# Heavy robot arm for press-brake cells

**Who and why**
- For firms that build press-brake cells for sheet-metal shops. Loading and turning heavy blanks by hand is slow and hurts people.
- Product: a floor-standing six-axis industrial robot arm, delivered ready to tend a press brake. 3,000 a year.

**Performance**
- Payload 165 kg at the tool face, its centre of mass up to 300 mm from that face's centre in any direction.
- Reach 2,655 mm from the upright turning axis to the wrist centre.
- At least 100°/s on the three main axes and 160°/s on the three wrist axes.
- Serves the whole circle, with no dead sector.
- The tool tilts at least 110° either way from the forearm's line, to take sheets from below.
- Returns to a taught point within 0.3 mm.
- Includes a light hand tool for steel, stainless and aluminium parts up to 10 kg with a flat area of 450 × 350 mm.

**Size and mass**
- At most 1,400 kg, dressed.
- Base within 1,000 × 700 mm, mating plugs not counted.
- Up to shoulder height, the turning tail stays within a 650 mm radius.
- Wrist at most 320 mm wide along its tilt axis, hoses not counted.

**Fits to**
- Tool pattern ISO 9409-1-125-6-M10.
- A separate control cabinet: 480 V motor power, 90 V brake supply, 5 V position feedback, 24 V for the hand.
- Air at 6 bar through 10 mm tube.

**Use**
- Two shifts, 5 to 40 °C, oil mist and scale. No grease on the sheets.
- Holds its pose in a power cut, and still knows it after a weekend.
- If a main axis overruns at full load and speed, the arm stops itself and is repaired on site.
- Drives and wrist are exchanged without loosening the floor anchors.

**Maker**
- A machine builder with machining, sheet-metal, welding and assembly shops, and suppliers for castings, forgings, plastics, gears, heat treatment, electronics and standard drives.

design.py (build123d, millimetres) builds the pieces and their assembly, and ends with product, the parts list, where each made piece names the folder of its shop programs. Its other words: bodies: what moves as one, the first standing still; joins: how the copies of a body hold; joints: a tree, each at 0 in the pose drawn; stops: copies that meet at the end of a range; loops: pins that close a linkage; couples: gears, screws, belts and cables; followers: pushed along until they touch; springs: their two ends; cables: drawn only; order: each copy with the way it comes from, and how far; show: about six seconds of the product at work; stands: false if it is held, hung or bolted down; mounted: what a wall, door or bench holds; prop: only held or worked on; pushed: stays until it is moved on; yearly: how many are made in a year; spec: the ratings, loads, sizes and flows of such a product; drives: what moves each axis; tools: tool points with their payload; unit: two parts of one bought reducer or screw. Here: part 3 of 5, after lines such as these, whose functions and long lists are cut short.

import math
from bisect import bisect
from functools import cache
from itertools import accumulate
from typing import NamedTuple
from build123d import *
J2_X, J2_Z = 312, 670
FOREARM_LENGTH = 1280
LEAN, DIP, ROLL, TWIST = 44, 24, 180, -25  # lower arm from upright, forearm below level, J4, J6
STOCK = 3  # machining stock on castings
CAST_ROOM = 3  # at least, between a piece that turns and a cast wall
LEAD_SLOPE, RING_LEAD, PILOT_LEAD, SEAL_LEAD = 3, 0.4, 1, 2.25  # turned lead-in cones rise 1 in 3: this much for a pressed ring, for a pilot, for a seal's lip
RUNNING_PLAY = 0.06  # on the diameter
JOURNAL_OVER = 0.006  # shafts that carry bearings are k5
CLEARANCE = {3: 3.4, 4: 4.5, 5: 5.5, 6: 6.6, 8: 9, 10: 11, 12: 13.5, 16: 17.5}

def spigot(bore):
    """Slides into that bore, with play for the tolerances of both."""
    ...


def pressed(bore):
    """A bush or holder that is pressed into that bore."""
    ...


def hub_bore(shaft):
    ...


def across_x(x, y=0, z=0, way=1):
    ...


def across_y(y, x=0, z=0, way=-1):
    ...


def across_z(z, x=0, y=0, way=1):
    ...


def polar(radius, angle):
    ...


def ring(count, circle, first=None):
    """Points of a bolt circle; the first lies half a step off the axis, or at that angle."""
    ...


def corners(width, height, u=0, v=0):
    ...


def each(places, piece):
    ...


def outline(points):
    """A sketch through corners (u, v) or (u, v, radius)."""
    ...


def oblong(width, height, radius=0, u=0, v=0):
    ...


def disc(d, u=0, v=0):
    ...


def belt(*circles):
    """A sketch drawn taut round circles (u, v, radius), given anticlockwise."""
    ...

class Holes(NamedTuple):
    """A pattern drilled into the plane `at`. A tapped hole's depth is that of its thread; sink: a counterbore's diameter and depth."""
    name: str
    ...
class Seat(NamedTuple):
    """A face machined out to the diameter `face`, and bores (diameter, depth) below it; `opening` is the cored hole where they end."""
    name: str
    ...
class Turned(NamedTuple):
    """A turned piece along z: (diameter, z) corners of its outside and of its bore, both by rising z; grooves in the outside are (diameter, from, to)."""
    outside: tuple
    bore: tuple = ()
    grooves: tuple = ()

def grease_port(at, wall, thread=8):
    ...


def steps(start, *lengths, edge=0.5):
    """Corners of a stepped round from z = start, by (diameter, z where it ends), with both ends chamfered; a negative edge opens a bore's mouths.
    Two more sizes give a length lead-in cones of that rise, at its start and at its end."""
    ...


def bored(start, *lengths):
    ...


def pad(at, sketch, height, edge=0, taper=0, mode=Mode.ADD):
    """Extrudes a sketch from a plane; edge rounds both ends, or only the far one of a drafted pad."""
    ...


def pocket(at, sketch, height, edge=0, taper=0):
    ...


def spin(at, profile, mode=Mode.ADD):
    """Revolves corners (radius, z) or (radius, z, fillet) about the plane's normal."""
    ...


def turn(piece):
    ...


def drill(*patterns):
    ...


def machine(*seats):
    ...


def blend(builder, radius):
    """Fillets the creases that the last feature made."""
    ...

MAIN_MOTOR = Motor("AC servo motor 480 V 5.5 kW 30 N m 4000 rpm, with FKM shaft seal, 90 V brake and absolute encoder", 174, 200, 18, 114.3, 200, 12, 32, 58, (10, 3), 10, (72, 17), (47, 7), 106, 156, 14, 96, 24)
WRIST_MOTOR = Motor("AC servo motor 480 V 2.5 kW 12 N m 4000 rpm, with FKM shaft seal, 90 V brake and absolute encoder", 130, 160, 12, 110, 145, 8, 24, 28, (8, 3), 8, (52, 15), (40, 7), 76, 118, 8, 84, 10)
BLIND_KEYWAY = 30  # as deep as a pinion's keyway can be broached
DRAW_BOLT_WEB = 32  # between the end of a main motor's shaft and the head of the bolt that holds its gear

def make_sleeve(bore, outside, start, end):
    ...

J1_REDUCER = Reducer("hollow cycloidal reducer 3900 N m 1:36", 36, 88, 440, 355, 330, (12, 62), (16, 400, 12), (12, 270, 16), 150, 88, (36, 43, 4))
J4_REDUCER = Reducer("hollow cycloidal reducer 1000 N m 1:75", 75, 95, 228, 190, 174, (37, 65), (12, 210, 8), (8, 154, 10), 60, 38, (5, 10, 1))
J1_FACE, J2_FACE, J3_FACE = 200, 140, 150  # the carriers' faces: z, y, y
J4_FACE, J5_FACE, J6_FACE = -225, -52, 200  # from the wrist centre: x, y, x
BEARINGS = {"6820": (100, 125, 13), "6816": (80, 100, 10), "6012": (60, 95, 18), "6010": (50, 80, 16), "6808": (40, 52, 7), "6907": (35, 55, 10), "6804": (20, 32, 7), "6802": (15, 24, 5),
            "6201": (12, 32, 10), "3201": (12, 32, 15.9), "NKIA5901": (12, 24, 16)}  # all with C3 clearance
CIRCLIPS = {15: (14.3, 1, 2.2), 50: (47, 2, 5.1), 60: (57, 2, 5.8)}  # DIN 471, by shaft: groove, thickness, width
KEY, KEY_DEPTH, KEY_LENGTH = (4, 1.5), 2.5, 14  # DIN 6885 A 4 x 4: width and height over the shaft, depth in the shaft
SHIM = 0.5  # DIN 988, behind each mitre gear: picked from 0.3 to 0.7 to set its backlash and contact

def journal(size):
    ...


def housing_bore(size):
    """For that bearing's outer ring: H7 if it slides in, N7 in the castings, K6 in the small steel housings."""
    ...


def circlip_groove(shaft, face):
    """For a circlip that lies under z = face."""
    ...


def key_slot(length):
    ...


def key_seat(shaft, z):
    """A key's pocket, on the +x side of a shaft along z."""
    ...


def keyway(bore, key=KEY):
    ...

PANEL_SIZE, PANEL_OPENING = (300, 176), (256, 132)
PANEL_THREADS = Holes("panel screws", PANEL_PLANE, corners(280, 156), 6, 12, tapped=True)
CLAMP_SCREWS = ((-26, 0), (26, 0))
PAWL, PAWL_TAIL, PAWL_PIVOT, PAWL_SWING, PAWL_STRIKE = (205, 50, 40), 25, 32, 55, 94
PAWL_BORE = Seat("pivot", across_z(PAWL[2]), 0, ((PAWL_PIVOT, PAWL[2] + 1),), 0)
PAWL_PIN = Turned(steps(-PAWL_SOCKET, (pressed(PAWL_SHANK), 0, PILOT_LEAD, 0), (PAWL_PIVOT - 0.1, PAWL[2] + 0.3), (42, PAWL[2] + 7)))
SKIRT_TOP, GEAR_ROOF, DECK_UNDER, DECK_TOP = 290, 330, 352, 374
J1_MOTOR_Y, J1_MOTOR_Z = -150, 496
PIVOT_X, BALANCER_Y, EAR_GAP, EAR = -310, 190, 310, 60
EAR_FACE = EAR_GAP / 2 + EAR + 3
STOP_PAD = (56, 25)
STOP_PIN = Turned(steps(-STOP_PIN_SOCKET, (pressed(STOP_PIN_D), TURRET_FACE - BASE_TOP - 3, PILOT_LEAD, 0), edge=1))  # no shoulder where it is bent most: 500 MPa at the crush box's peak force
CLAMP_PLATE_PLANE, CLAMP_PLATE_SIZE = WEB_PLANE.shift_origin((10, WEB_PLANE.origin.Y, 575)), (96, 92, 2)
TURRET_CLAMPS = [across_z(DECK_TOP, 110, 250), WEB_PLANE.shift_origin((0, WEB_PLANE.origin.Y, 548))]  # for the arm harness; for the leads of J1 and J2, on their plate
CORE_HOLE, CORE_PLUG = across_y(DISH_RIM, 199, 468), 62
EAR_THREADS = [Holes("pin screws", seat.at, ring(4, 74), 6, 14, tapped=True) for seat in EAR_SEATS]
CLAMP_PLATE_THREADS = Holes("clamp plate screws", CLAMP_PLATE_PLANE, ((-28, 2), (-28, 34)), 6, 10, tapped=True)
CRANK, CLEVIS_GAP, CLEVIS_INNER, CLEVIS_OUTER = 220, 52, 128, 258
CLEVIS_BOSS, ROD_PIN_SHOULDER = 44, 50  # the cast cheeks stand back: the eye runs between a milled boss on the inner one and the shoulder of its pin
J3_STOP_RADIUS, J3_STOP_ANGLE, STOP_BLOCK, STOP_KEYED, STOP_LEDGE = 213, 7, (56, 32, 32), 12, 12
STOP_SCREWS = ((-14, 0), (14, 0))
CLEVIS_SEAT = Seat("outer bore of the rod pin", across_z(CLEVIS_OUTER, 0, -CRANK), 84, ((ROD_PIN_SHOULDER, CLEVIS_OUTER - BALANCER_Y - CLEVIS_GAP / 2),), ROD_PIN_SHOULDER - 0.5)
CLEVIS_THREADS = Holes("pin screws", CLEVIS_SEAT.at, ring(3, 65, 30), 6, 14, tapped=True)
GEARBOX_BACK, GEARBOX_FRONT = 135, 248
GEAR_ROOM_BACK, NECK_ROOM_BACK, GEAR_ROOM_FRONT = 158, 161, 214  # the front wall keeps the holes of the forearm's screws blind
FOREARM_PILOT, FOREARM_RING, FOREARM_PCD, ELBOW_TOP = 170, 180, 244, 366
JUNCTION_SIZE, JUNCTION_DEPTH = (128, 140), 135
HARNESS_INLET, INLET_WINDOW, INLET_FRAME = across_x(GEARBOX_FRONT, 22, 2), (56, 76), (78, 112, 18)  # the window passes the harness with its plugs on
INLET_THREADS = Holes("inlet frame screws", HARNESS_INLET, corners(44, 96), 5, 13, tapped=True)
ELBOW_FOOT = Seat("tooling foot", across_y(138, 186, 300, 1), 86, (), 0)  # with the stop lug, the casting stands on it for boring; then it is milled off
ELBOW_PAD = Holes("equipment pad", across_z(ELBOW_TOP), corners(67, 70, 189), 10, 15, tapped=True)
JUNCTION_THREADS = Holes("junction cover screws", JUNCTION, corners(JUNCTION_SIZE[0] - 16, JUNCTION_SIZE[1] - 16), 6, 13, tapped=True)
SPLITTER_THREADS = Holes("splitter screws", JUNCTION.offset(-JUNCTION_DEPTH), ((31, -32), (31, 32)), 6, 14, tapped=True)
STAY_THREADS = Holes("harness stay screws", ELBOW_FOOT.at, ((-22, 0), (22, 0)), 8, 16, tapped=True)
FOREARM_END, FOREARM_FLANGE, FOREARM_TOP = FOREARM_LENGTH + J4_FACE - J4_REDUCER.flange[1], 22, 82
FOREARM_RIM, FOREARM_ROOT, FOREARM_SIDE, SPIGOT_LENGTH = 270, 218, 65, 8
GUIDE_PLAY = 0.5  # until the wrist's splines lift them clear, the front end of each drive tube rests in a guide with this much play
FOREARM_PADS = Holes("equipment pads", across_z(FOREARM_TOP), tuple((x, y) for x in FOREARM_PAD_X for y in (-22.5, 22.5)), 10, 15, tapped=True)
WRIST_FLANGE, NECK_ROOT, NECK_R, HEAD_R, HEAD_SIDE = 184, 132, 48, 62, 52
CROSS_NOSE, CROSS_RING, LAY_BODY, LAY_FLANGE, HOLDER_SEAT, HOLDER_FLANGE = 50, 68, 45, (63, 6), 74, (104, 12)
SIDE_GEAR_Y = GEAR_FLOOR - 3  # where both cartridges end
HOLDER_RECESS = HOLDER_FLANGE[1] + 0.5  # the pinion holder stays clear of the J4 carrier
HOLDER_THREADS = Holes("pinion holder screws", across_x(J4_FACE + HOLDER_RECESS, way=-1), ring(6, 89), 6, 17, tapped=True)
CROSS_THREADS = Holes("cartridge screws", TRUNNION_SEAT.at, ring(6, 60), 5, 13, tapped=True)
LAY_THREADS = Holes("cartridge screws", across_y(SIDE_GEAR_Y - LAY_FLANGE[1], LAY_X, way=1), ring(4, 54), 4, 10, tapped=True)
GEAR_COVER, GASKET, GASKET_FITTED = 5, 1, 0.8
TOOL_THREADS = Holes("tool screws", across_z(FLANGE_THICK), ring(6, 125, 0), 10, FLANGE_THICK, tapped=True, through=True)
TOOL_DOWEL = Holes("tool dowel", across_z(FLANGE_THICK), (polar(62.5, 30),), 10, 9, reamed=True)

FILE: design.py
# ---------------------------------------------------------------- gears
class Spur(NamedTuple):
    module: float
    teeth: int
    start: float
    end: float

    @property
    def tip(self):
        return self.module * (self.teeth + 2)

    @property
    def root(self):
        return self.module * (self.teeth - 2.5)

    @property
    def nose(self):
        """The rise of a spline's pilot cone, which starts under the roots of its teeth."""
        return (self.tip - self.root) / 2 + 0.25


class Mitre(NamedTuple):
    """A straight mitre gear with its apex at the origin and its hub toward +z."""
    module: float
    teeth: int
    width: float
    bore: float
    back: float
    hub: float
    mounting: float

    @property
    def tip(self):
        return self.module * (self.teeth + 1)

    @property
    def cone(self):
        return self.module * self.teeth / math.sqrt(2)

    @property
    def toe(self):
        """The teeth's size at their inner end, as a share of that at the outer."""
        return 1 - self.width / self.cone


PRESSURE_ANGLE, BACKLASH = 20, 0.12
CENTRE_GEAR_Z, CENTRE_SPIGOT = 292, 105
CENTRE_TEETH, J1_PINION_TEETH = Spur(2.5, 98, 0, 22), Spur(2.5, 22, J1_MOTOR_Z - CENTRE_GEAR_Z - 23, J1_MOTOR_Z - CENTRE_GEAR_Z + 1)
J1_BEARING_Z = GEAR_ROOF + 1
CENTRE_GEAR = Turned(steps(-4, (spigot(CENTRE_SPIGOT), 0), (CENTRE_TEETH.tip, CENTRE_TEETH.end), (108, J1_BEARING_Z - CENTRE_GEAR_Z - 0.5), (100 + 2 * JOURNAL_OVER, J1_BEARING_Z + 13 - CENTRE_GEAR_Z)),
                     bored(-4, (J1_REDUCER.hollow, J1_BEARING_Z + 13 - CENTRE_GEAR_Z)))
CENTRE_GEAR_THREADS = Holes("centre gear screws", across_z(CENTRE_GEAR_Z - J1_FACE), ring(6, 130), 8, 16, tapped=True)
CENTRE_GEAR_BOLTS = Holes("screws", across_z(CENTRE_TEETH.end), CENTRE_GEAR_THREADS.points, CLEARANCE[8], CENTRE_TEETH.end, through=True)
J1_PINION_BEARING = (128, 144)  # from the motor's face
J1_PINION = Turned(steps(8, (48, J1_PINION_BEARING[0] - 7), (journal("6010"), J1_PINION_BEARING[1], RING_LEAD, 0), (56, J1_PINION_TEETH.start), (J1_PINION_TEETH.tip, J1_PINION_TEETH.end)),
                   bored(8, (MAIN_MOTOR.shaft, MAIN_MOTOR.reach), (CLEARANCE[10], MAIN_MOTOR.reach + DRAW_BOLT_WEB), (18, J1_PINION_TEETH.end)),
                   (circlip_groove(50, J1_PINION_BEARING[0]), (48, J1_PINION_BEARING[1] + 8, J1_PINION_TEETH.start)))
WHEEL_TEETH, PINION_COUNT = Spur(2, 60, 0, 16), 36
J4_WHEEL_X, J5_WHEEL_X, J6_WHEEL_X = 198, 179.5, 161
WRIST_PINION_WEB = 36
CROSS_TEETH, LAY_TEETH = Spur(2, 64, 6, 19), Spur(2, 40, 6, 19)
CROSS_ACCESS, LAY_ACCESS = (Holes("ways for the cartridge's screws", across_z(teeth.end), points, d, teeth.end - teeth.start, through=True)
                            for teeth, points, d in ((CROSS_TEETH, tuple(p[::-1] for p in CROSS_THREADS.points), 11), (LAY_TEETH, LAY_THREADS.points, 9)))
SMALL_MITRE, MIDDLE_MITRE, LARGE_MITRE = Mitre(2.5, 16, 8, 12, 27.5, 22, 35), Mitre(2.5, 18, 10, 12, 29.5, 22, 35), Mitre(2.5, 28, 9, 35, 44, 45, -J5_FACE)
MITRE_GRIP = 0.015  # a light press: the key drives, and the teeth thrust the hub against its shim


def flank(module, teeth, count=5):
    """(radius, half the tooth's angle in degrees) up an involute flank, from root to tip."""
    pitch, involute = module * teeth / 2, lambda a: math.tan(a) - a
    base, root, tip = pitch * math.cos(math.radians(PRESSURE_ANGLE)), pitch - 1.25 * module, pitch + module
    half = (math.pi * module / 2 - BACKLASH) / 2 / pitch + involute(math.radians(PRESSURE_ANGLE))
    radii = [root + (tip - root) * k / (count - 1) for k in range(count)]
    return [(r, math.degrees(half - involute(math.acos(min(base / r, 1))))) for r in radii]


def tooth_gap(module, teeth):
    """The gap between two teeth, about the +x axis of a gear centred on the origin."""
    side = [Vector(polar(r, 180 / teeth - half)) for r, half in flank(module, teeth)]
    other, out = [Vector(p.X, -p.Y) for p in side], Vector(module, 0)
    rim = [side[-1], side[-1] + out, other[-1] + out, other[-1]]
    return Face(Wire([Edge.make_spline(side), *(Edge.make_line(a, b) for a, b in zip(rim, rim[1:])), Edge.make_spline(other[::-1]), Edge.make_line(other[0], side[0])]))


def cut_teeth(gear):
    """A tooth stands on +x."""
    gap = Solid.extrude(Pos(0, 0, gear.start) * tooth_gap(gear.module, gear.teeth), (0, 0, gear.end - gear.start))
    add([Rot(0, 0, (k + 0.5) * 360 / gear.teeth) * gap for k in range(gear.teeth)], mode=Mode.SUBTRACT)


def spline_hole(spline):
    """Corners of the broached hole that slides on that spline."""
    *side, (tip, last) = [(r, half + math.degrees(RUNNING_PLAY / 2 / r)) for r, half in flank(spline.module, spline.teeth, 4)]
    side.append((tip + 0.15, last))
    return [polar(r, 360 * k / spline.teeth - way * half) for k in range(spline.teeth) for way in (1, -1) for r, half in side[::way]]


def keyway_ends(blank, bore):
    along = [z for d, z in blank.bore if bore <= d <= bore + 1]
    return along[0], min(along[-1], along[0] + BLIND_KEYWAY)


def make_keyed_gear(blank, teeth, bore, *patterns, key=KEY):
    start, end = keyway_ends(blank, bore)
    with BuildPart() as gear:
        turn(blank)
        cut_teeth(teeth)
        pocket(across_z(start), keyway(bore, key), end - start)
        if patterns:
            drill(*patterns)
    return gear.part


def make_centre_gear():
    with BuildPart() as gear:
        turn(CENTRE_GEAR)
        cut_teeth(CENTRE_TEETH)
        drill(CENTRE_GEAR_BOLTS)
    return gear.part


def make_j1_pinion():
    return make_keyed_gear(J1_PINION, J1_PINION_TEETH, MAIN_MOTOR.shaft, key=MAIN_MOTOR.key)


def wrist_pinion(wheel_x):
    """Blank and teeth of the pinion that reaches the wheel at that x; z counts from the motor's face."""
    teeth = Spur(WHEEL_TEETH.module, PINION_COUNT, wheel_x - GEARBOX_BACK, min(wheel_x + WHEEL_TEETH.end, GEAR_ROOM_FRONT - CAST_ROOM) - GEARBOX_BACK)
    return Turned(steps(7, (42, teeth.start), (teeth.tip, teeth.end)), bored(7, (WRIST_MOTOR.shaft, WRIST_MOTOR.reach), (CLEARANCE[8], WRIST_PINION_WEB), (18, teeth.end))), teeth


def wrist_wheel(tube):
    """Blank, teeth and bore. The next tube's bearing lies in the wheel's solid web, between a lip and this tube's end, where the hub's grip can't squeeze it."""
    bore = hub_bore(tube.seat)
    nest = [(BEARINGS[tube.carries][1] - 3, tube.start - BEARINGS[tube.carries][2]), (housing_bore(tube.carries), tube.start, 0, RING_LEAD)] if tube.carries else []
    return Turned(steps(0, (WHEEL_TEETH.tip, WHEEL_TEETH.end), (tube.hub, tube.shoulder)), bored(0, *nest, (bore, tube.shoulder))), WHEEL_TEETH, bore


def side_gear(teeth):
    bore = hub_bore(SMALL_MITRE.bore)
    return Turned(steps(0, (SMALL_MITRE.hub, teeth.start), (teeth.tip, teeth.end)), bored(0, (bore, teeth.end))), teeth, bore


def make_j4_pinion():
    return make_keyed_gear(*wrist_pinion(J4_WHEEL_X), WRIST_MOTOR.shaft, key=WRIST_MOTOR.key)


def make_j5_pinion():
    return make_keyed_gear(*wrist_pinion(J5_WHEEL_X), WRIST_MOTOR.shaft, key=WRIST_MOTOR.key)


def make_j6_pinion():
    return make_keyed_gear(*wrist_pinion(J6_WHEEL_X), WRIST_MOTOR.shaft, key=WRIST_MOTOR.key)


def make_j4_wheel():
    return make_keyed_gear(*wrist_wheel(J4_TUBE))


def make_j5_wheel():
    return make_keyed_gear(*wrist_wheel(J5_TUBE))


def make_j6_wheel():
    return make_keyed_gear(*wrist_wheel(J6_TUBE))


def make_cross_gear():
    return make_keyed_gear(*side_gear(CROSS_TEETH), CROSS_ACCESS)


def make_lay_gear():
    return make_keyed_gear(*side_gear(LAY_TEETH), LAY_ACCESS)


def mitre_blank(g):
    on_toe = lambda height: (math.sqrt(2) * (g.cone + height) * g.toe, (g.cone - height) * g.toe / math.sqrt(2))
    crest, root, bore, end = on_toe(0.9 * g.module), on_toe(-1.5 * g.module), g.bore - MITRE_GRIP, g.mounting - SHIM
    return Turned((crest, (g.tip, g.tip * crest[1] / crest[0]), (g.tip, g.back), (g.hub, g.back), (g.hub, end - 0.5), (g.hub - 1, end)),
                  ((crest[0] - 0.8, crest[1]), root, (bore, root[1]), (bore, end - 0.5), (bore + 1, end)))


def mitre_gap(g):
    """The gap between two teeth, about the xz plane."""
    heel = Plane((0, 0, g.cone * math.sqrt(2)), x_dir=(1, 0, -1), z_dir=(1, 0, 1)) * tooth_gap(g.module, g.teeth * math.sqrt(2)).outer_wire()
    return Solid.make_loft([heel.transform_geometry(Matrix([[f, 0, 0, 0], [0, f, 0, 0], [0, 0, f, 0]])) for f in (g.toe - 0.1, 1.3)], ruled=True)

def make_mitre_gear(g):
    with BuildPart() as gear:
        turn(mitre_blank(g))
        add(each([Rot(0, 0, (k + 0.5) * 360 / g.teeth) for k in range(g.teeth)], mitre_gap(g)), mode=Mode.SUBTRACT)
        pocket(Plane.XY, keyway(g.bore), g.mounting)
    return gear.part


def make_small_mitre_gear():
    return make_mitre_gear(SMALL_MITRE)


def make_middle_mitre_gear():
    return make_mitre_gear(MIDDLE_MITRE)


def make_large_mitre_gear():
    return make_mitre_gear(LARGE_MITRE)


# ---------------------------------------------------------------- shafts, tubes and bearing holders
class DriveTube(NamedTuple):
    """A tube through the forearm, from its wheel to the wrist's spline that it slides on; z counts from the back of the wheel, which stands at x = wheel."""
    wheel: float
    outside: float
    bore: float
    start: float
    seat: float
    hub: float
    shoulder: float  # the wheel's hub ends here, and the tube's own bearing begins
    bearing: str
    carries: str  # the bearing of the next tube inside it
    spline: Spur
    guide: tuple = ()  # bore and outside of the ring that centres its front end in the next tube

    @property
    def end(self):
        return FOREARM_LENGTH + self.spline.end - self.wheel

    @property
    def socket_depth(self):
        return self.spline.end - self.spline.start + 2

    @property
    def turned(self):
        """An inner tube has a shoulder for its bearing and a step for its guide ring; the outer has a circlip, and is relieved between its two hardened seal lands."""
        shaft, _, width = BEARINGS[self.bearing]
        seat = (self.seat + JOURNAL_OVER, self.shoulder)
        bore = bored(self.start, (self.bore, self.end - self.socket_depth), (self.spline.root + self.spline.module / 2, self.end, 0, PILOT_LEAD))
        if self.guide:
            return Turned(steps(self.start, seat, (journal(self.bearing), self.shoulder + width, RING_LEAD, 0), (self.outside, self.end - GUIDE_WIDTH), (pressed(self.guide[0]), self.end)), bore)
        outside = steps(self.start, seat, (self.outside, self.end, RING_LEAD, SEAL_LEAD))
        rear, front = self.shoulder + SEAL_LAND, self.end - SEAL_LAND
        relief = ((self.outside, rear), (shaft - 2, rear + LEAD_SLOPE), (shaft - 2, front - LEAD_SLOPE), (self.outside, front))
        return Turned((*outside[:-2], *relief, *outside[-2:]), bore, (circlip_groove(shaft, self.circlip),))

    @property
    def circlip(self):
        shaft, _, width = BEARINGS[self.bearing]
        return self.shoulder + width + CIRCLIPS[shaft][1]


CABLE_TUBE_D = 85
CABLE_TUBE = Turned(steps(-8, (120, 0), (spigot(CABLE_TUBE_D), 184, 0, SEAL_LEAD), edge=1), steps(-8, (75, 184), edge=-2))
TUBE_THREADS = Holes("cable tube screws", across_z(0, way=-1), ring(4, 104), 6, 14, tapped=True)
TUBE_BOLTS = Holes("screws", across_z(-8, way=-1), TUBE_THREADS.points, CLEARANCE[6], 8, through=True)
J4_SPLINE, J5_SPLINE, J6_SPLINE = Spur(1.25, 40, -350, -324), Spur(1, 32, -395, -367), Spur(0.6, 22, -427, -409)  # involute, side-fitting; from the wrist centre
J5_SHAFT_END, J5_SHAFT_NOSE, J5_SHAFT_SHOULDER, SMALL_SHAFT_NOSE, HOB_RUN_OUT = J5_SPLINE.start, -MIDDLE_MITRE.mounting, J4_FACE + 1, 17, 10
SEAL_LAND, GUIDE_WIDTH = 40, 10
J4_TUBE = DriveTube(J4_WHEEL_X, journal("6012"), 46, 16, 56, 68, GEARBOX_FRONT - SPIGOT_LENGTH - J4_WHEEL_X, "6012", "6808", J4_SPLINE)
J5_TUBE = DriveTube(J5_WHEEL_X, 42, 28, 9, 36, 45, J4_WHEEL_X + J4_TUBE.start - BEARINGS["6808"][2] - J5_WHEEL_X, "6808", "6804", J5_SPLINE, (40, J4_TUBE.bore - GUIDE_PLAY))
J6_TUBE = DriveTube(J6_WHEEL_X, 22, 10, 0, 18, 25, J5_WHEEL_X + J5_TUBE.start - BEARINGS["6804"][2] - J6_WHEEL_X, "6804", "", J6_SPLINE, (20, J5_TUBE.bore - GUIDE_PLAY))
J5_GUIDE_RING, J6_GUIDE_RING = (Turned(steps(-GUIDE_WIDTH, (tube.guide[1], 0)), bored(-GUIDE_WIDTH, (tube.guide[0], 0))) for tube in (J5_TUBE, J6_TUBE))
J5_PINION_SHAFT = Turned(steps(J5_SHAFT_END, (J5_SPLINE.tip, J5_SPLINE.end + 2 * HOB_RUN_OUT, J5_SPLINE.nose, 0), (37, J5_SHAFT_SHOULDER), (journal("6907"), J5_SHAFT_NOSE)),
                         bored(J5_SHAFT_END, (housing_bore("6802"), J5_SHAFT_END + 5), (19, J5_SHAFT_NOSE - 16), (housing_bore("NKIA5901"), J5_SHAFT_NOSE)),
                         ((29, J5_SPLINE.end, J5_SPLINE.end + 2 * HOB_RUN_OUT),))
J6_PINION_SHAFT = Turned(steps(J6_SPLINE.start, (J6_SPLINE.tip, J6_SPLINE.end + HOB_RUN_OUT, J6_SPLINE.nose, 0), (journal("6802"), J5_SHAFT_END + 5), (17, J5_SHAFT_NOSE - 16), (journal("NKIA5901"), -SMALL_SHAFT_NOSE)),
                         grooves=((11.5, J6_SPLINE.end, J6_SPLINE.end + HOB_RUN_OUT), circlip_groove(15, J5_SHAFT_END)))
CARTRIDGE_SHOULDERS = (SMALL_MITRE.mounting + BEARINGS["3201"][2], SIDE_GEAR_Y - BEARINGS["6201"][2])
SIDE_SHAFT = Turned(steps(SMALL_SHAFT_NOSE, (journal("3201"), CARTRIDGE_SHOULDERS[0]), (16, CARTRIDGE_SHOULDERS[1]), (journal("6201"), SIDE_GEAR_Y + CROSS_TEETH.end)))
J5_KEY, J6_KEY = key_seat(LARGE_MITRE.bore, J5_SHAFT_NOSE - 9), key_seat(MIDDLE_MITRE.bore, -SMALL_SHAFT_NOSE - 9)
SIDE_KEYS = [key_seat(SMALL_MITRE.bore, z) for z in (SMALL_SHAFT_NOSE + 9, SIDE_GEAR_Y + 9)]
# the pinion holder slides into its bore, and its flange is screwed down: no fit is left for the warm aluminium to lose
HOLDER_BACK = J4_FACE + HOLDER_RECESS - HOLDER_FLANGE[1]
PINION_HOLDER = Turned(steps(HOLDER_BACK, (HOLDER_FLANGE[0], J4_FACE + HOLDER_RECESS), (HOLDER_SEAT - 0.02, -175, 0, PILOT_LEAD), (64, -LARGE_MITRE.mounting)),
                       bored(HOLDER_BACK, (housing_bore("6907"), J5_SHAFT_SHOULDER + 10), (50, -LARGE_MITRE.mounting - 10), (housing_bore("6907"), -LARGE_MITRE.mounting)))
HOLDER_BOLTS = Holes("screws", across_z(HOLDER_BACK, way=-1), HOLDER_THREADS.points, CLEARANCE[6], HOLDER_FLANGE[1], through=True, sink=(11, 6))
# the cartridges slide into their bores, and are screwed down through holes in their spur gears
CARTRIDGE_BORE = bored(SMALL_MITRE.mounting, (housing_bore("3201"), CARTRIDGE_SHOULDERS[0]), (27, CARTRIDGE_SHOULDERS[1]), (housing_bore("6201"), SIDE_GEAR_Y))
CROSS_CARTRIDGE = Turned(steps(MIDDLE_MITRE.mounting, (CROSS_NOSE - 0.03, HEAD_SIDE), (journal("6816"), SIDE_GEAR_Y, SEAL_LEAD, 0)), CARTRIDGE_BORE)
LAY_CARTRIDGE = Turned(steps(SMALL_MITRE.mounting, (LAY_BODY - 0.03, SIDE_GEAR_Y - LAY_FLANGE[1]), (LAY_FLANGE[0], SIDE_GEAR_Y)), CARTRIDGE_BORE)
CROSS_BOLTS = Holes("screws", across_z(SIDE_GEAR_Y), CROSS_THREADS.points, CLEARANCE[5], SIDE_GEAR_Y - HEAD_SIDE, through=True)
LAY_BOLTS = Holes("screws", across_z(SIDE_GEAR_Y), LAY_THREADS.points, CLEARANCE[4], LAY_FLANGE[1], through=True)


def wheel_key(tube):
    return key_seat(tube.seat, (tube.start + tube.shoulder) / 2)


def make_drive_tube(tube):
    with BuildPart() as piece:
        turn(tube.turned)
        pocket(wheel_key(tube).floor, key_slot(KEY_LENGTH), 10)
        pocket(across_z(tube.end), outline(spline_hole(tube.spline)), -tube.socket_depth)
    return piece.part


def make_j4_tube():
    return make_drive_tube(J4_TUBE)


def make_j5_tube():
    return make_drive_tube(J5_TUBE)


def make_j6_tube():
    return make_drive_tube(J6_TUBE)


def make_turned(profile, *patterns, keys=(), spline=None):
    with BuildPart() as piece:
        turn(profile)
        for holes in patterns:
            drill(holes)
        for seat in keys:
            pocket(seat.floor, key_slot(seat.length), 10)
        if spline:
            cut_teeth(spline)
    return piece.part


def make_j5_guide_ring():
    return make_turned(J5_GUIDE_RING)


def make_j6_guide_ring():
    return make_turned(J6_GUIDE_RING)


def make_j5_pinion_shaft():
    return make_turned(J5_PINION_SHAFT, keys=[J5_KEY], spline=J5_SPLINE)


def make_j6_pinion_shaft():
    return make_turned(J6_PINION_SHAFT, keys=[J6_KEY], spline=J6_SPLINE)


def make_side_shaft():
    return make_turned(SIDE_SHAFT, keys=SIDE_KEYS)


def make_pinion_holder():
    return make_turned(PINION_HOLDER, HOLDER_BOLTS)


def make_cross_cartridge():
    return make_turned(CROSS_CARTRIDGE, CROSS_BOLTS)


def make_lay_cartridge():
    return make_turned(LAY_CARTRIDGE, LAY_BOLTS)


def make_cable_tube():
    return make_turned(CABLE_TUBE, TUBE_BOLTS)


# ---------------------------------------------------------------- spring balancer (origin on its pivots, z toward the rod's pin)
BARREL_R, BARREL_ROOM, BARREL_RIM = 136, 123, 148
BARREL_BACK, BARREL_MOUTH, CAP_FLOOR, CAP_FRONT = -205, 272, 279, 310
TRUNNION = 148
ROD_D, ROD_THREAD, ROD_LENGTH, EYE_REACH = 45, (30, 2), 462, 70
PISTON_THICK, NUT_HEIGHT = 24, 30  # DIN 980 M30 x 2
OUTER_SPRING, MIDDLE_SPRING, INNER_SPRING = SPRINGS = (238, 21, 6), (190, 17, 7.5), (150, 14, 10)  # outside diameter, wire, active coils: 70 N/mm together
SPRING_FREE, SEAT_STEP = 535, 8  # each spring is centred by a step of its own, on the piston and in the cap
BARREL_PILOT = 252
CAP_THREADS = Holes("cap screws", across_z(BARREL_MOUTH), ring(8, 274), 10, 24, tapped=True)
REAR_THREADS = Holes("rear cover screws", across_z(BARREL_BACK, way=-1), ring(4, 112), 6, 16, tapped=True, through=True)
BARREL_SEAT = Seat("cap seat", CAP_THREADS.at, 300, ((BARREL_PILOT, 8),), 2 * BARREL_ROOM)
REAR_SEAT = Seat("cover face", REAR_THREADS.at, 144, (), 88)
TRUNNION_SEATS = [Seat("pivot bush bore", across_y(way * TRUNNION, way=way), 84, ((42, 28),), 0) for way in (-1, 1)]
BALANCER_CAP = Turned(((BARREL_PILOT - 2, BARREL_MOUTH - 6), (spigot(BARREL_PILOT), BARREL_MOUTH - 5), (spigot(BARREL_PILOT), BARREL_MOUTH), (2 * BARREL_RIM, BARREL_MOUTH),
                       (2 * BARREL_RIM, CAP_FRONT - 2), (2 * BARREL_RIM - 4, CAP_FRONT)),
                      bored(BARREL_MOUTH - 6, *((d + 2, CAP_FLOOR + k * SEAT_STEP) for k, (d, _, _) in enumerate(SPRINGS)), (60, CAP_FRONT)))
CAP_BOLTS = Holes("cap screws", across_z(CAP_FRONT), CAP_THREADS.points, CLEARANCE[10], CAP_FRONT - BARREL_MOUTH, through=True, sink=(17, 8))
GUIDE_THREADS = Holes("guide screws", across_z(CAP_FRONT), ring(4, 76), 6, CAP_FRONT - CAP_FLOOR, tapped=True, through=True)
GUIDE_FLANGE, WIPER = 20, (ROD_D - RUNNING_PLAY, 55, 7)
GUIDE_FRONT = CAP_FRONT + GUIDE_FLANGE
ROD_GUIDE = Turned(steps(CAP_FRONT - 75, (spigot(60), CAP_FRONT), (92, GUIDE_FRONT)), bored(CAP_FRONT - 75, (ROD_D, GUIDE_FRONT - WIPER[2]), (WIPER[1], GUIDE_FRONT)))
GUIDE_BOLTS = Holes("screws", across_z(GUIDE_FRONT), GUIDE_THREADS.points, CLEARANCE[6], GUIDE_FLANGE, through=True)
GUIDE_GREASE = grease_port(across_x(-46, 0, CAP_FRONT + 7, -1), 24.5)
ROD_HEXAGON = (14, 16)  # a socket in its tail holds the rod while nut and eye are tightened: across flats, depth
ROD_TAIL, ROD_NOSE, THREAD_RUN_OUT = PISTON_THICK + NUT_HEIGHT + 3 * ROD_THREAD[1], 30, 6  # two full threads stand out of the nut's locking crown
ROD = Turned(steps(-ROD_TAIL, (ROD_THREAD[0], 0), (ROD_D - RUNNING_PLAY, ROD_LENGTH), (ROD_THREAD[0], ROD_LENGTH + ROD_NOSE), edge=1.5))  # z = 0 on the piston
PISTON = Turned(((120, -PISTON_THICK), (OUTER_SPRING[0], -14), (OUTER_SPRING[0], 0), *((d - 2 * wire - 2, (k + top) * SEAT_STEP) for k, (d, wire, _) in enumerate(SPRINGS) for top in (0, 1))),
                bored(-PISTON_THICK, (ROD_THREAD[0] + 0.5, 0), (100, len(SPRINGS) * SEAT_STEP)))
EYE_WIDTH, PIN_HEAD, PIN_D = 30, 9, 34.9  # the pins' play allows for what the bushes close when pressed in
PIVOT_BUSH = Turned(steps(-22, (pressed(42), 0), (54, 3)), bored(-22, (35, 3)))
EYE_COLLAR = (CLEVIS_GAP - EYE_WIDTH) / 2 - 1
EYE_BUSH = Turned(steps(2 - EYE_WIDTH / 2, (pressed(42), 0), (50, EYE_COLLAR)), bored(2 - EYE_WIDTH / 2, (35, EYE_COLLAR)))  # a pair centres the eye in the clevis, and grease enters between them
EYE_CLAMP = Holes("clamp screw", across_y(-1, -25, 18, 1), ((0, 0),), 8, 14, tapped=True, through=True)
BUSH_MIDDLE = TRUNNION - EAR_FACE - 9
PIVOT_PIN = Turned(steps(TRUNNION - EAR_FACE - 21, (PIN_D, TRUNNION - EAR_FACE + 3.2), (spigot(50), 0, PILOT_LEAD, 0), (95, PIN_HEAD), edge=1), grooves=((33, BUSH_MIDDLE - 2, BUSH_MIDDLE + 2),))
PIVOT_PIN_BOLTS = Holes("screws", across_z(PIN_HEAD), EAR_THREADS[0].points, CLEARANCE[6], PIN_HEAD, through=True, sink=(11, 4))
PIN_GREASE = Holes("grease port", across_z(PIN_HEAD), ((0, 0),), 8, 12, tapped=True)
PIN_PLUG = Holes("plug of the grease way", across_z(PIVOT_PIN.outside[0][1], way=-1), ((0, 0),), 8, 10, tapped=True)
PIVOT_PIN_WAYS = [Holes("grease way", PIN_GREASE.at, ((0, 0),), 6, 55), Holes("grease way", PIN_PLUG.at, ((0, 0),), 6, 50),
                  Holes("cross hole to the groove", across_x(PIN_D / 2, 0, BUSH_MIDDLE), ((0, 0),), 3, PIN_D / 2, through=True)]
ROD_PIN = Turned(steps(CLEVIS_INNER - CLEVIS_OUTER, (PIN_D, -CLEVIS_SEAT.bores[0][1]), (spigot(ROD_PIN_SHOULDER), 0, PILOT_LEAD, 0), (80, PIN_HEAD), edge=1))
ROD_PIN_WAYS = [Holes("grease way", PIN_GREASE.at, ((0, 0),), 6.7, PIN_HEAD + CLEVIS_OUTER - BALANCER_Y + 2),
                Holes("cross hole to the bushes", across_x(PIN_D / 2, 0, BALANCER_Y - CLEVIS_OUTER), ((0, 0),), 3, PIN_D / 2, through=True)]
ROD_PIN_BOLTS = Holes("screws", across_z(PIN_HEAD), CLEVIS_THREADS.points, CLEARANCE[6], PIN_HEAD, through=True, sink=(11, 4))
REAR_COVER = (132, 4)


@cache
def barrel_skin():
    with BuildPart() as barrel:
        spin(Plane.XY, [(0, BARREL_BACK - STOCK), (68, BARREL_BACK - STOCK), (69, BARREL_BACK + 2), (98, BARREL_BACK + 4, 25), (BARREL_R, BARREL_BACK + 54, 60), (BARREL_R, BARREL_MOUTH - 90, 100),
                        (BARREL_RIM, BARREL_MOUTH - 40, 40), (BARREL_RIM, BARREL_MOUTH + STOCK), (0, BARREL_MOUTH + STOCK)])
        for seat in TRUNNION_SEATS:
            pad(seat.at.offset(-30), disc(84), 30 + STOCK, taper=5)
            blend(barrel, 5)
    return barrel.part


def barrel_room():
    start, end = BARREL_BACK - STOCK - 1, BARREL_MOUTH + STOCK + 1
    with BuildPart() as room:
        spin(Plane.XY, [(0, start), (44, start), (44, BARREL_BACK + 16), (91, BARREL_BACK + 16, 12), (BARREL_ROOM, BARREL_BACK + 58, 20), (BARREL_ROOM, end), (0, end)])
    return room.part


def make_balancer_barrel():
    with BuildPart() as barrel:
        add(barrel_skin())
        add(barrel_room(), mode=Mode.SUBTRACT)
        machine(BARREL_SEAT, REAR_SEAT, *TRUNNION_SEATS)
        drill(CAP_THREADS, REAR_THREADS)
    return barrel.part


def make_balancer_cap():
    return make_turned(BALANCER_CAP, CAP_BOLTS, GUIDE_THREADS)


def make_rod_guide():
    return make_turned(ROD_GUIDE, GUIDE_BOLTS, GUIDE_GREASE)


def make_balancer_rod():
    tail, (flats, depth) = across_z(-ROD_TAIL, way=-1), ROD_HEXAGON
    with BuildPart() as rod:
        turn(ROD)
        drill(Holes("pilot of the socket", tail, ((0, 0),), flats - 0.5, depth + 3))
        pocket(tail, outline(ring(6, flats / math.cos(math.pi / 6), 0)), -depth)
    return rod.part


def make_piston():
    return make_turned(PISTON)


def make_pivot_bush():
    return make_turned(PIVOT_BUSH)


def make_eye_bush():
    return make_turned(EYE_BUSH)


def make_pivot_pin():
    return make_turned(PIVOT_PIN, PIVOT_PIN_BOLTS, PIN_GREASE, PIN_PLUG, *PIVOT_PIN_WAYS)


def make_rod_pin():
    return make_turned(ROD_PIN, ROD_PIN_BOLTS, PIN_GREASE, *ROD_PIN_WAYS)


def make_rear_cover():
    with BuildPart() as cover:
        pad(Plane.XY, disc(REAR_COVER[0]), REAR_COVER[1])
        drill(Holes("screws", across_z(REAR_COVER[1]), REAR_THREADS.points, CLEARANCE[6], REAR_COVER[1], through=True))
    return cover.part


def pin_distance(lean):
    """From the balancer's pivots to the rod's pin, with the lower arm at that angle."""
    return math.dist((J2_X - PIVOT_X, 0), polar(CRANK, lean))


PISTON_Z = pin_distance(LEAN) - EYE_REACH - ROD_LENGTH
SPRING_FITTED = CAP_FLOOR - PISTON_Z


def make_outer_spring():
    return make_sleeve(OUTER_SPRING[0] - 2 * OUTER_SPRING[1], OUTER_SPRING[0], 0, SPRING_FITTED)


def make_middle_spring():
    return make_sleeve(MIDDLE_SPRING[0] - 2 * MIDDLE_SPRING[1], MIDDLE_SPRING[0], 0, SPRING_FITTED)


def make_inner_spring():
    return make_sleeve(INNER_SPRING[0] - 2 * INNER_SPRING[1], INNER_SPRING[0], 0, SPRING_FITTED)


def make_rod_end():
    """Its shank is slit, and a screw clamps it on the rod's thread."""
    side = across_y(EYE_WIDTH / 2, 0, EYE_REACH)
    with BuildPart() as eye:
        pad(side, disc(78), EYE_WIDTH, 3)
        spin(Plane.XY, [(0, 0), (22, 0), (22, 34), (13, 46), (0, 46)])
        pad(across_y(EYE_WIDTH / 2), oblong(24, 24, 6, -23, 18), EYE_WIDTH)
        pocket(side, disc(42), EYE_WIDTH)
        pocket(Plane.XY, disc(ROD_THREAD[0]), ROD_NOSE + 3)
        pocket(Plane.XY, disc(ROD_THREAD[0] + 2), THREAD_RUN_OUT)
        pocket(Plane.XY, oblong(40, 2, 0, -20), ROD_NOSE + 3)
        drill(EYE_CLAMP, Holes("clamp screw", EYE_CLAMP.at.offset(EYE_WIDTH / 2 + 1), EYE_CLAMP.points, CLEARANCE[8], EYE_CLAMP.depth, through=True))
    return eye.part


def make_rod_nut():
    with BuildPart() as nut:
        pad(Plane.XY, outline(ring(6, 46 / math.cos(math.pi / 6))), NUT_HEIGHT)
        pocket(Plane.XY, disc(ROD_THREAD[0]), NUT_HEIGHT)
    return nut.part


# ---------------------------------------------------------------- sheet metal
class Flange(NamedTuple):
    """A side folded up: the direction that it faces, its outside height, its span if it is narrower than the side, and holes (along, height, diameter)."""
    facing: int
    height: float
    span: tuple = ()
    holes: tuple = ()


class Sheet(NamedTuple):
    """Outside sizes of a plate or tray; holes are (u, v, diameter), windows (u, v, width, height)."""
    width: float
    depth: float
    thick: float
    flanges: tuple = ()
    holes: tuple = ()
    windows: tuple = ()

    @property
    def radius(self):
        return 1.5 * self.thick

    def reach(self, facing):
        """How far the flat floor runs that way."""
        return (self.depth if facing % 180 else self.width) / 2 - (self.radius + self.thick) * any(f.facing == facing for f in self.flanges)

    def span(self, flange):
        return flange.span or (-self.reach((flange.facing - 90) % 360), self.reach((flange.facing + 90) % 360))


def clearances(points, thread):
    return tuple((u, v, CLEARANCE[thread]) for u, v in points)


def make_folded(sheet, *patterns):
    t, r, (east, north, west, south) = sheet.thick, sheet.radius, (sheet.reach(a) for a in (0, 90, 180, 270))
    with BuildPart() as piece:
        pad(Plane.XY, oblong(east + west, north + south, 0 if sheet.flanges else PLATE_CORNER, (east - west) / 2, (north - south) / 2), t)
        for flange in sheet.flanges:
            edge, (start, end), facing = sheet.reach(flange.facing), sheet.span(flange), Rot(0, 0, flange.facing)
            leg = outline([(edge - 1, 0), (edge + r + t, 0, r + t), (edge + r + t, flange.height), (edge + r, flange.height), (edge + r, t, r), (edge - 1, t)])
            pad(Plane(facing * across_y(end).location), leg, end - start)
            for along, height, d in flange.holes:
                pocket(Plane(facing * across_x(edge + r).location), disc(d, along, height), t)
        for u, v, d in sheet.holes:
            pocket(Plane.XY, disc(d, u, v), t)
        for u, v, width, height in sheet.windows:
            pocket(Plane.XY, oblong(width, height, WINDOW_CORNER, u, v), t)
        if patterns:
            drill(*patterns)
    return piece.part


PLATE_CORNER, WINDOW_CORNER = 8, 3

# connector panel, batteries and their board
SOCKET_U, SOCKET_WINDOW, SOCKET_SCREWS = (-102, -27), (35, 112), corners(32, 130)  # Han 24 B panel cut-out
POWER_CONTACTS = ((4, tuple((u, 12 * k - 18) for u in (-9, 0, 9) for k in range(6))), (2, tuple((u, -27 - 5 * k) for u in (-9, -3, 3, 9) for k in range(3))), (4, ((0, -45),)))  # 18 phases, 12 brake cores, earth
SIGNAL_CONTACTS = ((2, tuple((u, 6 * k - 45) for u in (-9, -3, 3, 9) for k in range(16))),)
BATTERY_U, BATTERY_BOX, D_CELL = 85, (78, 78, 68), (34.2, 61.5)
BATTERY_SCREWS, BATTERY_LEAD, CELL_PLACES = ((0, -47), (0, 47)), (0, 32), corners(36, 36)
BOARD, BOARD_HOLES, BOARD_PLUGS, STANDOFF = (70, 46, 1.6), corners(60, 36), ((-20, 0), (20, 0)), 16
AIR_INLET, EARTH, EARTH_LUG = (24, 35), (24, -35), (16, 2)
PANEL = Sheet(*PANEL_SIZE, 6, holes=(*clearances(PANEL_THREADS.points, 6), (BATTERY_U, BATTERY_LEAD[1], 8)), windows=tuple((u, 0, *SOCKET_WINDOW) for u in SOCKET_U))
PANEL_FACE = across_z(PANEL.thick)
SOCKET_THREADS = Holes("socket screws", PANEL_FACE, tuple((u + a, b) for u in SOCKET_U for a, b in SOCKET_SCREWS), 4, PANEL.thick, tapped=True, through=True)
BATTERY_THREADS = Holes("battery box screws", PANEL_FACE, tuple((BATTERY_U + u, v) for u, v in BATTERY_SCREWS), 4, PANEL.thick, tapped=True, through=True)
EARTH_THREAD = Holes("earth screw", across_z(0, way=-1), ((EARTH[0], -EARTH[1]),), 6, PANEL.thick, tapped=True, through=True)
STANDOFF_HOLES = Holes("standoffs", PANEL_FACE, tuple((BATTERY_U + u, v) for u, v in BOARD_HOLES), 4.2, PANEL.thick, through=True)
AIR_HOLE = Holes("air inlet", PANEL_FACE, (AIR_INLET,), 16.5, PANEL.thick, through=True)
LID_THREAD = Holes("lid screw", across_z(BATTERY_BOX[2]), ((0, 0),), 4, 10, tapped=True)


def make_connector_panel():
    return make_folded(PANEL, SOCKET_THREADS, BATTERY_THREADS, EARTH_THREAD, STANDOFF_HOLES, AIR_HOLE)


def make_panel_socket(contacts):
    with BuildPart() as housing:
        pad(Plane.XY, oblong(43, 140, 4), 4)
        pad(across_z(-20), oblong(SOCKET_WINDOW[0] - 1, SOCKET_WINDOW[1] - 1, 4), 49)
        for v in (-42, 42):  # locking levers
            pad(across_z(10), oblong(57, 22, 4, 0, v), 14, 2)
        pocket(across_z(29), oblong(28, 104, 2), -16)
        drill(Holes("screws", across_z(4), SOCKET_SCREWS, CLEARANCE[4], 4, through=True), *(Holes("contacts", across_z(13), points, d, 8) for d, points in contacts))
    return housing.part


def make_battery_box():
    with BuildPart() as box:
        pad(Plane.XY, oblong(*BATTERY_BOX[:2], 14), BATTERY_BOX[2])
        pad(Plane.XY, oblong(20, 106, 5), 4)
        drill(Holes("cells", LID_THREAD.at, CELL_PLACES, D_CELL[0] + 0.3, D_CELL[1], through=True), LID_THREAD,
              Holes("screws", across_z(4), BATTERY_SCREWS, CLEARANCE[4], 4, through=True))
    return box.part


def make_battery_lid():
    with BuildPart() as lid:
        pad(Plane.XY, oblong(*BATTERY_BOX[:2], 14), 3)
        pocket(Plane.XY, disc(CLEARANCE[4]), 3)
    return lid.part


def make_cell():
    return make_turned(Turned(steps(0, (D_CELL[0], D_CELL[1] - 1.5), (9, D_CELL[1]))))


def make_standoff():
    return make_sleeve(3, STANDOFF_HOLES.d, 0, STANDOFF)


def make_earth_lug():
    with BuildPart() as lug:
        pad(Plane.XY, belt((0, 0, 6), (-EARTH_LUG[0], 0, 3.5)), EARTH_LUG[1])
        pocket(Plane.XY, disc(6.4), EARTH_LUG[1])
    return lug.part


def make_battery_board():
    with BuildPart() as board:
        pad(Plane.XY, oblong(*BOARD[:2]), BOARD[2])
        drill(Holes("screws", across_z(BOARD[2]), BOARD_HOLES, 3.2, BOARD[2], through=True))
    return board.part


def make_air_inlet():
    with BuildPart() as fitting:
        turn(Turned(steps(-22, (16, 22))))
        pad(Plane.XY, outline(ring(6, 24)), 6)
        pocket(across_z(-22), disc(10), 44)
    return fitting.part


def make_inlet_nut():
    with BuildPart() as nut:
        pad(Plane.XY, outline(ring(6, 24)), 5)
        pocket(Plane.XY, disc(16), 5)
    return nut.part


# ---------------------------------------------------------------- stops, harness clamps and the elbow's junction room
STOP_BLOCK_BOLTS = Holes("screws", across_z(STOP_BLOCK[2]), STOP_SCREWS, CLEARANCE[12], STOP_BLOCK[2], through=True, sink=(19, 12.5))
CLAMP_HEIGHT, CLAMP_BORE = 50, 40
CLAMP_PLATE = Sheet(*CLAMP_PLATE_SIZE, holes=clearances((*CLAMP_PLATE_THREADS.points, *(tuple(CLAMP_PLATE_PLANE.to_local_coords(TURRET_CLAMPS[1].from_local_coords(p)))[:2] for p in CLAMP_SCREWS)), 6))
ENTRY_WINDOW = (72, 88)
ENTRY_ROWS, ENTRY_COLUMNS = (-30, -10, 10, 30), ((-20, 14), (2, 7), (22, 10))  # a column: its place and its leads' diameter
JUNCTION_COVER = Sheet(*JUNCTION_SIZE, 2, holes=clearances(JUNCTION_THREADS.points, 6), windows=((0, 0, *ENTRY_WINDOW),))
SPLITTER = (50, 76, 58)
# the stay holds the harness where it crosses the lower arm's plane, in the one sector that the arm never sweeps
STAY_REACH, STAY_TAIL, STAY_ANGLE = 270, 30, 34
STAY_MIDDLE = (STAY_REACH - STAY_TAIL) / 2
STAY_PLANE = Plane(ELBOW_FOOT.at.location * Rot(0, 0, STAY_ANGLE) * Pos(STAY_MIDDLE, 0))
STAY = Sheet(STAY_REACH + STAY_TAIL, 72, 6, (Flange(0, 214),), clearances(((u - STAY_MIDDLE, v) for along, _ in STAY_THREADS.points for u, v in [polar(along, -STAY_ANGLE)]), 8))
STAY_CLAMP_THREADS = Holes("harness clamp", across_x(STAY.width / 2, 0, 197), CLAMP_SCREWS, 6, STAY.thick, tapped=True, through=True)


def make_stop_block():
    with BuildPart() as block:
        pad(Plane.XY, oblong(*STOP_BLOCK[:2]), STOP_BLOCK[2])
        drill(STOP_BLOCK_BOLTS)
    return block.part


def make_stop_pad():
    return make_turned(Turned(steps(-16, (10, 0), STOP_PAD, edge=1)))


def make_stop_pin():
    return make_turned(STOP_PIN)


def make_stop_pawl():
    with BuildPart() as pawl:
        pad(Plane.XY, oblong(*PAWL[:2], 0, PAWL[0] / 2 - PAWL_TAIL), PAWL[2])
        machine(PAWL_BORE)
    return pawl.part


def make_pawl_pin():
    return make_turned(PAWL_PIN)


def make_clamp_plate():
    return make_folded(CLAMP_PLATE)


def make_harness_stay():
    return make_folded(STAY, STAY_CLAMP_THREADS)


def make_inlet_frame():
    with BuildPart() as frame:
        pad(Plane.XY, oblong(*INLET_FRAME[:2], 8), INLET_FRAME[2], 2, 2)
        pocket(Plane.XY, disc(CLAMP_BORE), INLET_FRAME[2])  # its slit insert closes round the three leads
        drill(Holes("screws", across_z(INLET_FRAME[2]), INLET_THREADS.points, CLEARANCE[5], INLET_FRAME[2], through=True))
    return frame.part


def make_harness_clamp():
    with BuildPart() as clamp:
        pad(Plane.XY, oblong(68, 30, 6), CLAMP_HEIGHT)
        pocket(across_y(15, 0, CLAMP_HEIGHT / 2), disc(CLAMP_BORE), 30)
        drill(Holes("screws", across_z(CLAMP_HEIGHT), CLAMP_SCREWS, CLEARANCE[6], CLAMP_HEIGHT, through=True))
    return clamp.part


def make_grommet():
    return make_turned(Turned(steps(-2, (GROMMET_HOLE, CABINET.thick), (GROMMET_HOLE + 4, CABINET.thick + 3)), bored(-2, (GROMMET_HOLE - 3, CABINET.thick + 3))))


def make_core_plug():
    return make_turned(Turned(steps(-10, (CORE_PLUG, 0), (CORE_PLUG + 8, 3), edge=1.5)))


def make_junction_cover():
    return make_folded(JUNCTION_COVER)


def make_junction_gasket():
    with BuildPart() as gasket:
        pad(Plane.XY, oblong(*JUNCTION_SIZE, PLATE_CORNER), GASKET)
        pocket(Plane.XY, oblong(JUNCTION_SIZE[0] - 32, JUNCTION_SIZE[1] - 32, 16), GASKET)
        drill(Holes("screws", across_z(GASKET), JUNCTION_THREADS.points, CLEARANCE[6], GASKET, through=True))
    return gasket.part


def make_cable_entry():
    with BuildPart() as entry:
        pad(across_z(-4), oblong(*ENTRY_WINDOW, WINDOW_CORNER), 4 + JUNCTION_COVER.thick)
        pad(across_z(JUNCTION_COVER.thick), oblong(ENTRY_WINDOW[0] + 10, ENTRY_WINDOW[1] + 10, 8), 6)
        drill(*(Holes("leads", across_z(8), tuple((u, v) for v in ENTRY_ROWS), d + 1, 12, through=True) for u, d in ENTRY_COLUMNS))
    return entry.part


def make_splitter():  # moulded on the harness where it divides; the cores run through unbroken
    with BuildPart() as block:
        pad(Plane.XY, oblong(*SPLITTER[:2], 3, -2), SPLITTER[2])
        pad(Plane.XY, oblong(30, SPLITTER[1], 5, 22), 5)
        drill(Holes("screws", across_z(5), SPLITTER_THREADS.points, CLEARANCE[6], 5, through=True))
    return block.part


# ---------------------------------------------------------------- valve cabinet and hose duct
CABINET_PLANE = across_y(-215, 15, 214)
CABINET_SIZE, CABINET_DEPTH, LID_LIP = (280, 238), 122, 28
CABINET_SCREWS, VALVE_SCREWS = corners(170, 80, 15, 45), ((-70, 40), (50, 40))
GROMMETS, GROMMET_HOLE = ((98, 24), (112, 53), (105, 82)), 24  # along the cabinet's underside, and from its back
CABINET = Sheet(*CABINET_SIZE, 2, (Flange(90, CABINET_DEPTH), Flange(270, CABINET_DEPTH, holes=tuple((*p, GROMMET_HOLE) for p in GROMMETS)), Flange(0, CABINET_DEPTH), Flange(180, CABINET_DEPTH)),
                clearances(CABINET_SCREWS + VALVE_SCREWS, 6))
LID_SCREWS, LID_SCREW_DROP, LID_TOP, LID_PLAY = (-90, 90), 20, CABINET_DEPTH + 6, 0.6  # the lid is screwed against the top and the rear wall; its play lies at the other two
CABINET_LID = Sheet(CABINET_SIZE[0] + 4 + 2 * LID_PLAY, CABINET_SIZE[1] + 4 + 2 * LID_PLAY, 2, (*(Flange(a, LID_LIP, holes=tuple((u, LID_SCREW_DROP, 5) for u in LID_SCREWS)) for a in (180, 270)), Flange(0, LID_LIP), Flange(90, LID_LIP)))
CABINET_THREADS = [Holes("lid screws", at, tuple((u, 0) for u in LID_SCREWS), 4, 4, tapped=True, through=True)
                   for at in (across_y(CABINET_SIZE[1] / 2, LID_PLAY, LID_TOP - LID_SCREW_DROP, 1), across_x(-CABINET_SIZE[0] / 2, -LID_PLAY, LID_TOP - LID_SCREW_DROP, -1))]
CLINCH_HOLES = [holes._replace(name="clinch nuts", d=5.4, depth=CABINET.thick, tapped=False) for holes in CABINET_THREADS]
BRACKET_THICK, BRACKET_SIZE = 6, (300, 170)
BRACKET_PLANE = across_y(CABINET_PLANE.origin.Y, 233 - BRACKET_SIZE[0] / 2, ELBOW_TOP + BRACKET_THICK - BRACKET_SIZE[1] / 2, 1)

BRACKET = Sheet(*BRACKET_SIZE, BRACKET_THICK, (Flange(270, 270, (BRACKET_SIZE[0] / 2 - 94, BRACKET_SIZE[0] / 2),
                                                      tuple((x - BRACKET_PLANE.origin.X, y - BRACKET_PLANE.origin.Y, CLEARANCE[10]) for x, y in ELBOW_PAD.points)),))
BRACKET_THREADS = [Holes("cabinet screws", Plane(BRACKET_PLANE.location.inverse() * CABINET_PLANE.location), points, 6, BRACKET_THICK, tapped=True, through=True) for points in (CABINET_SCREWS, VALVE_SCREWS)]
VALVE, VALVE_FOOT = (100, 110, 96), 4
DUCT, DUCT_WALL, DUCT_CORNER, DUCT_ENDS = (70, 30), 2, 3, (390, 850)
COUPLING_DEPTH, COUPLING_LIP = 20, 6
STRAP = (22, 3)  # round the flange of the J4 reducer: width, thickness
STRAP_X = FOREARM_END + (J4_REDUCER.flange[1] - J4_REDUCER.flange[0]) / 2
HOSE_EYE, HOSE_EYE_D = Plane(Pos(STRAP_X, -150, 0) * Rot(0, 150, 0)), (26, 38)
STRAP_EAR, STRAP_SLIT = (16, 8), 3  # an ear at each side of the slit: height, thickness
STRAP_CLAMP = Holes("clamp screw", across_z(-STRAP_SLIT / 2, STRAP_X, J4_REDUCER.outside / 2 + STRAP[1] + STRAP_EAR[0] / 2), ((0, 0),), 6, STRAP_EAR[1], tapped=True, through=True)
DUCT_BOLTS = Holes("screws", across_z(DUCT_WALL), FOREARM_PADS.points, CLEARANCE[10], DUCT_WALL, through=True)
DUCT_ACCESS = Holes("driver holes", across_z(DUCT[1]), FOREARM_PADS.points, 18, DUCT_WALL, through=True)


def make_valve_cabinet():
    return make_folded(CABINET, *CLINCH_HOLES)


def make_clinch_nut():
    return make_turned(Turned(((5.4, -0.9), (5.4, 0), (7.9, 0), (7.9, 2)), ((4, -0.9), (4, 2))))


def make_cabinet_lid():
    return make_folded(CABINET_LID)


def make_cabinet_bracket():
    return make_folded(BRACKET, *BRACKET_THREADS)


def make_valve_island():
    with BuildPart() as island:
        pad(Plane.XY, oblong(140, 24, 4, -10, 40), VALVE_FOOT)
        pad(Plane.XY, oblong(*VALVE[:2], 3, -10), VALVE[2])
        for k in range(4):
            pad(across_z(VALVE[2]), oblong(18, 90, 2, 22 * k - 43), 20)
        drill(Holes("screws", across_z(VALVE_FOOT), VALVE_SCREWS, CLEARANCE[6], VALVE_FOOT, through=True))
    return island.part


def make_hose_duct():
    with BuildPart() as duct:
        start = across_x(DUCT_ENDS[0], 0, DUCT[1] / 2)
        pad(start, oblong(*DUCT, DUCT_CORNER), DUCT_ENDS[1] - DUCT_ENDS[0])
        pocket(start, oblong(DUCT[0] - 2 * DUCT_WALL, DUCT[1] - 2 * DUCT_WALL, DUCT_CORNER - DUCT_WALL), DUCT_ENDS[1] - DUCT_ENDS[0])
        drill(DUCT_BOLTS, DUCT_ACCESS)
    return duct.part


def make_hose_strap():
    (width, thick), bore = STRAP, J4_REDUCER.outside
    with BuildPart() as strap:
        spin(across_x(STRAP_X), corners(thick, width, (bore + thick) / 2))
        pad(across_y(-bore / 2 - 1, STRAP_X), disc(14), -HOSE_EYE.origin.Y - bore / 2)
        pad(HOSE_EYE.offset(-width / 2), disc(HOSE_EYE_D[1]), width, 2)
        pocket(HOSE_EYE.offset(-width / 2), disc(HOSE_EYE_D[0]), width)
        pad(STRAP_CLAMP.at.offset(-STRAP_EAR[1]), oblong(width, STRAP_EAR[0] + thick), 2 * STRAP_EAR[1] + STRAP_SLIT)
        pocket(STRAP_CLAMP.at, oblong(width, 2 * STRAP_EAR[0]), STRAP_SLIT)
        drill(STRAP_CLAMP, Holes("clamp screw", STRAP_CLAMP.at.offset(STRAP_SLIT + STRAP_EAR[1]), STRAP_CLAMP.points, CLEARANCE[STRAP_CLAMP.d], STRAP_EAR[1], through=True))
    return strap.part


def make_hose_coupling():
    with BuildPart() as coupling:
        pad(Plane.XY, oblong(DUCT[0] - 2 * DUCT_WALL + 0.1, DUCT[1] - 2 * DUCT_WALL + 0.1, DUCT_CORNER), -COUPLING_DEPTH)
        pad(Plane.XY, oblong(*DUCT, DUCT_CORNER), COUPLING_LIP)
    return coupling.part


# ---------------------------------------------------------------- suction gripper (z = 0 on the tool flange)
ADAPTER_THICK, COLUMN, COLUMN_TOP = 12, 70, 152
BEAM, RAIL = (230, 80, 40), (70, 280, 50)
RAIL_X, CUP_SPACING, CUP = (BEAM[0] + RAIL[0]) / 2, 210, (70, 22)
RAIL_Z = COLUMN_TOP + BEAM[2] / 2
ADAPTER = Turned(steps(-6, (spigot(80), 0), (160, ADAPTER_THICK), edge=1))  # mates ISO 9409-1-125-6-M10
COLUMN_SCREWS = corners(40, 40)
ADAPTER_BOLTS = Holes("tool screws", across_z(ADAPTER_THICK), TOOL_THREADS.points, CLEARANCE[10], ADAPTER_THICK, through=True)
ADAPTER_DOWEL = Holes("dowel", across_z(ADAPTER_THICK), TOOL_DOWEL.points, 10.1, ADAPTER_THICK, through=True)
ADAPTER_COLUMN_BOLTS = Holes("column screws", across_z(-6, way=-1), COLUMN_SCREWS, CLEARANCE[8], ADAPTER_THICK + 6, through=True, sink=(14, 9))
COLUMN_THREADS = [Holes("column screws", at, COLUMN_SCREWS, 8, 20, tapped=True) for at in (across_z(ADAPTER_THICK, way=-1), across_z(COLUMN_TOP))]
EJECTOR_THREADS = Holes("ejector screws", across_y(-COLUMN / 2, 0, 105), ((0, -18), (0, 18)), 6, 14, tapped=True)
EJECTOR = (110, 70, 40)
BEAM_BOLTS = Holes("column screws", across_z(BEAM[2] / 2), COLUMN_SCREWS, CLEARANCE[8], BEAM[2], through=True)
BEAM_THREADS = [Holes("rail screws", across_x(way * BEAM[0] / 2, way=way), ((-22, 0), (22, 0)), 8, 24, tapped=True) for way in (1, -1)]
RAIL_BOLTS = Holes("rail screws", across_x(RAIL[0] / 2), BEAM_THREADS[0].points, CLEARANCE[8], RAIL[0], through=True)
CUP_PLACES = ((0, -CUP_SPACING / 2), (0, CUP_SPACING / 2))
CUP_THREADS = [Holes("cup and fitting", across_z(way * RAIL[2] / 2, way=way), CUP_PLACES, 12, 22, tapped=True) for way in (1, -1)]  # they meet, as the vacuum's way
WORKPIECE = Sheet(650, 400, 1.5, (Flange(90, 150), Flange(270, 150)))


def make_gripper_adapter():
    return make_turned(ADAPTER, ADAPTER_BOLTS, ADAPTER_DOWEL, ADAPTER_COLUMN_BOLTS)
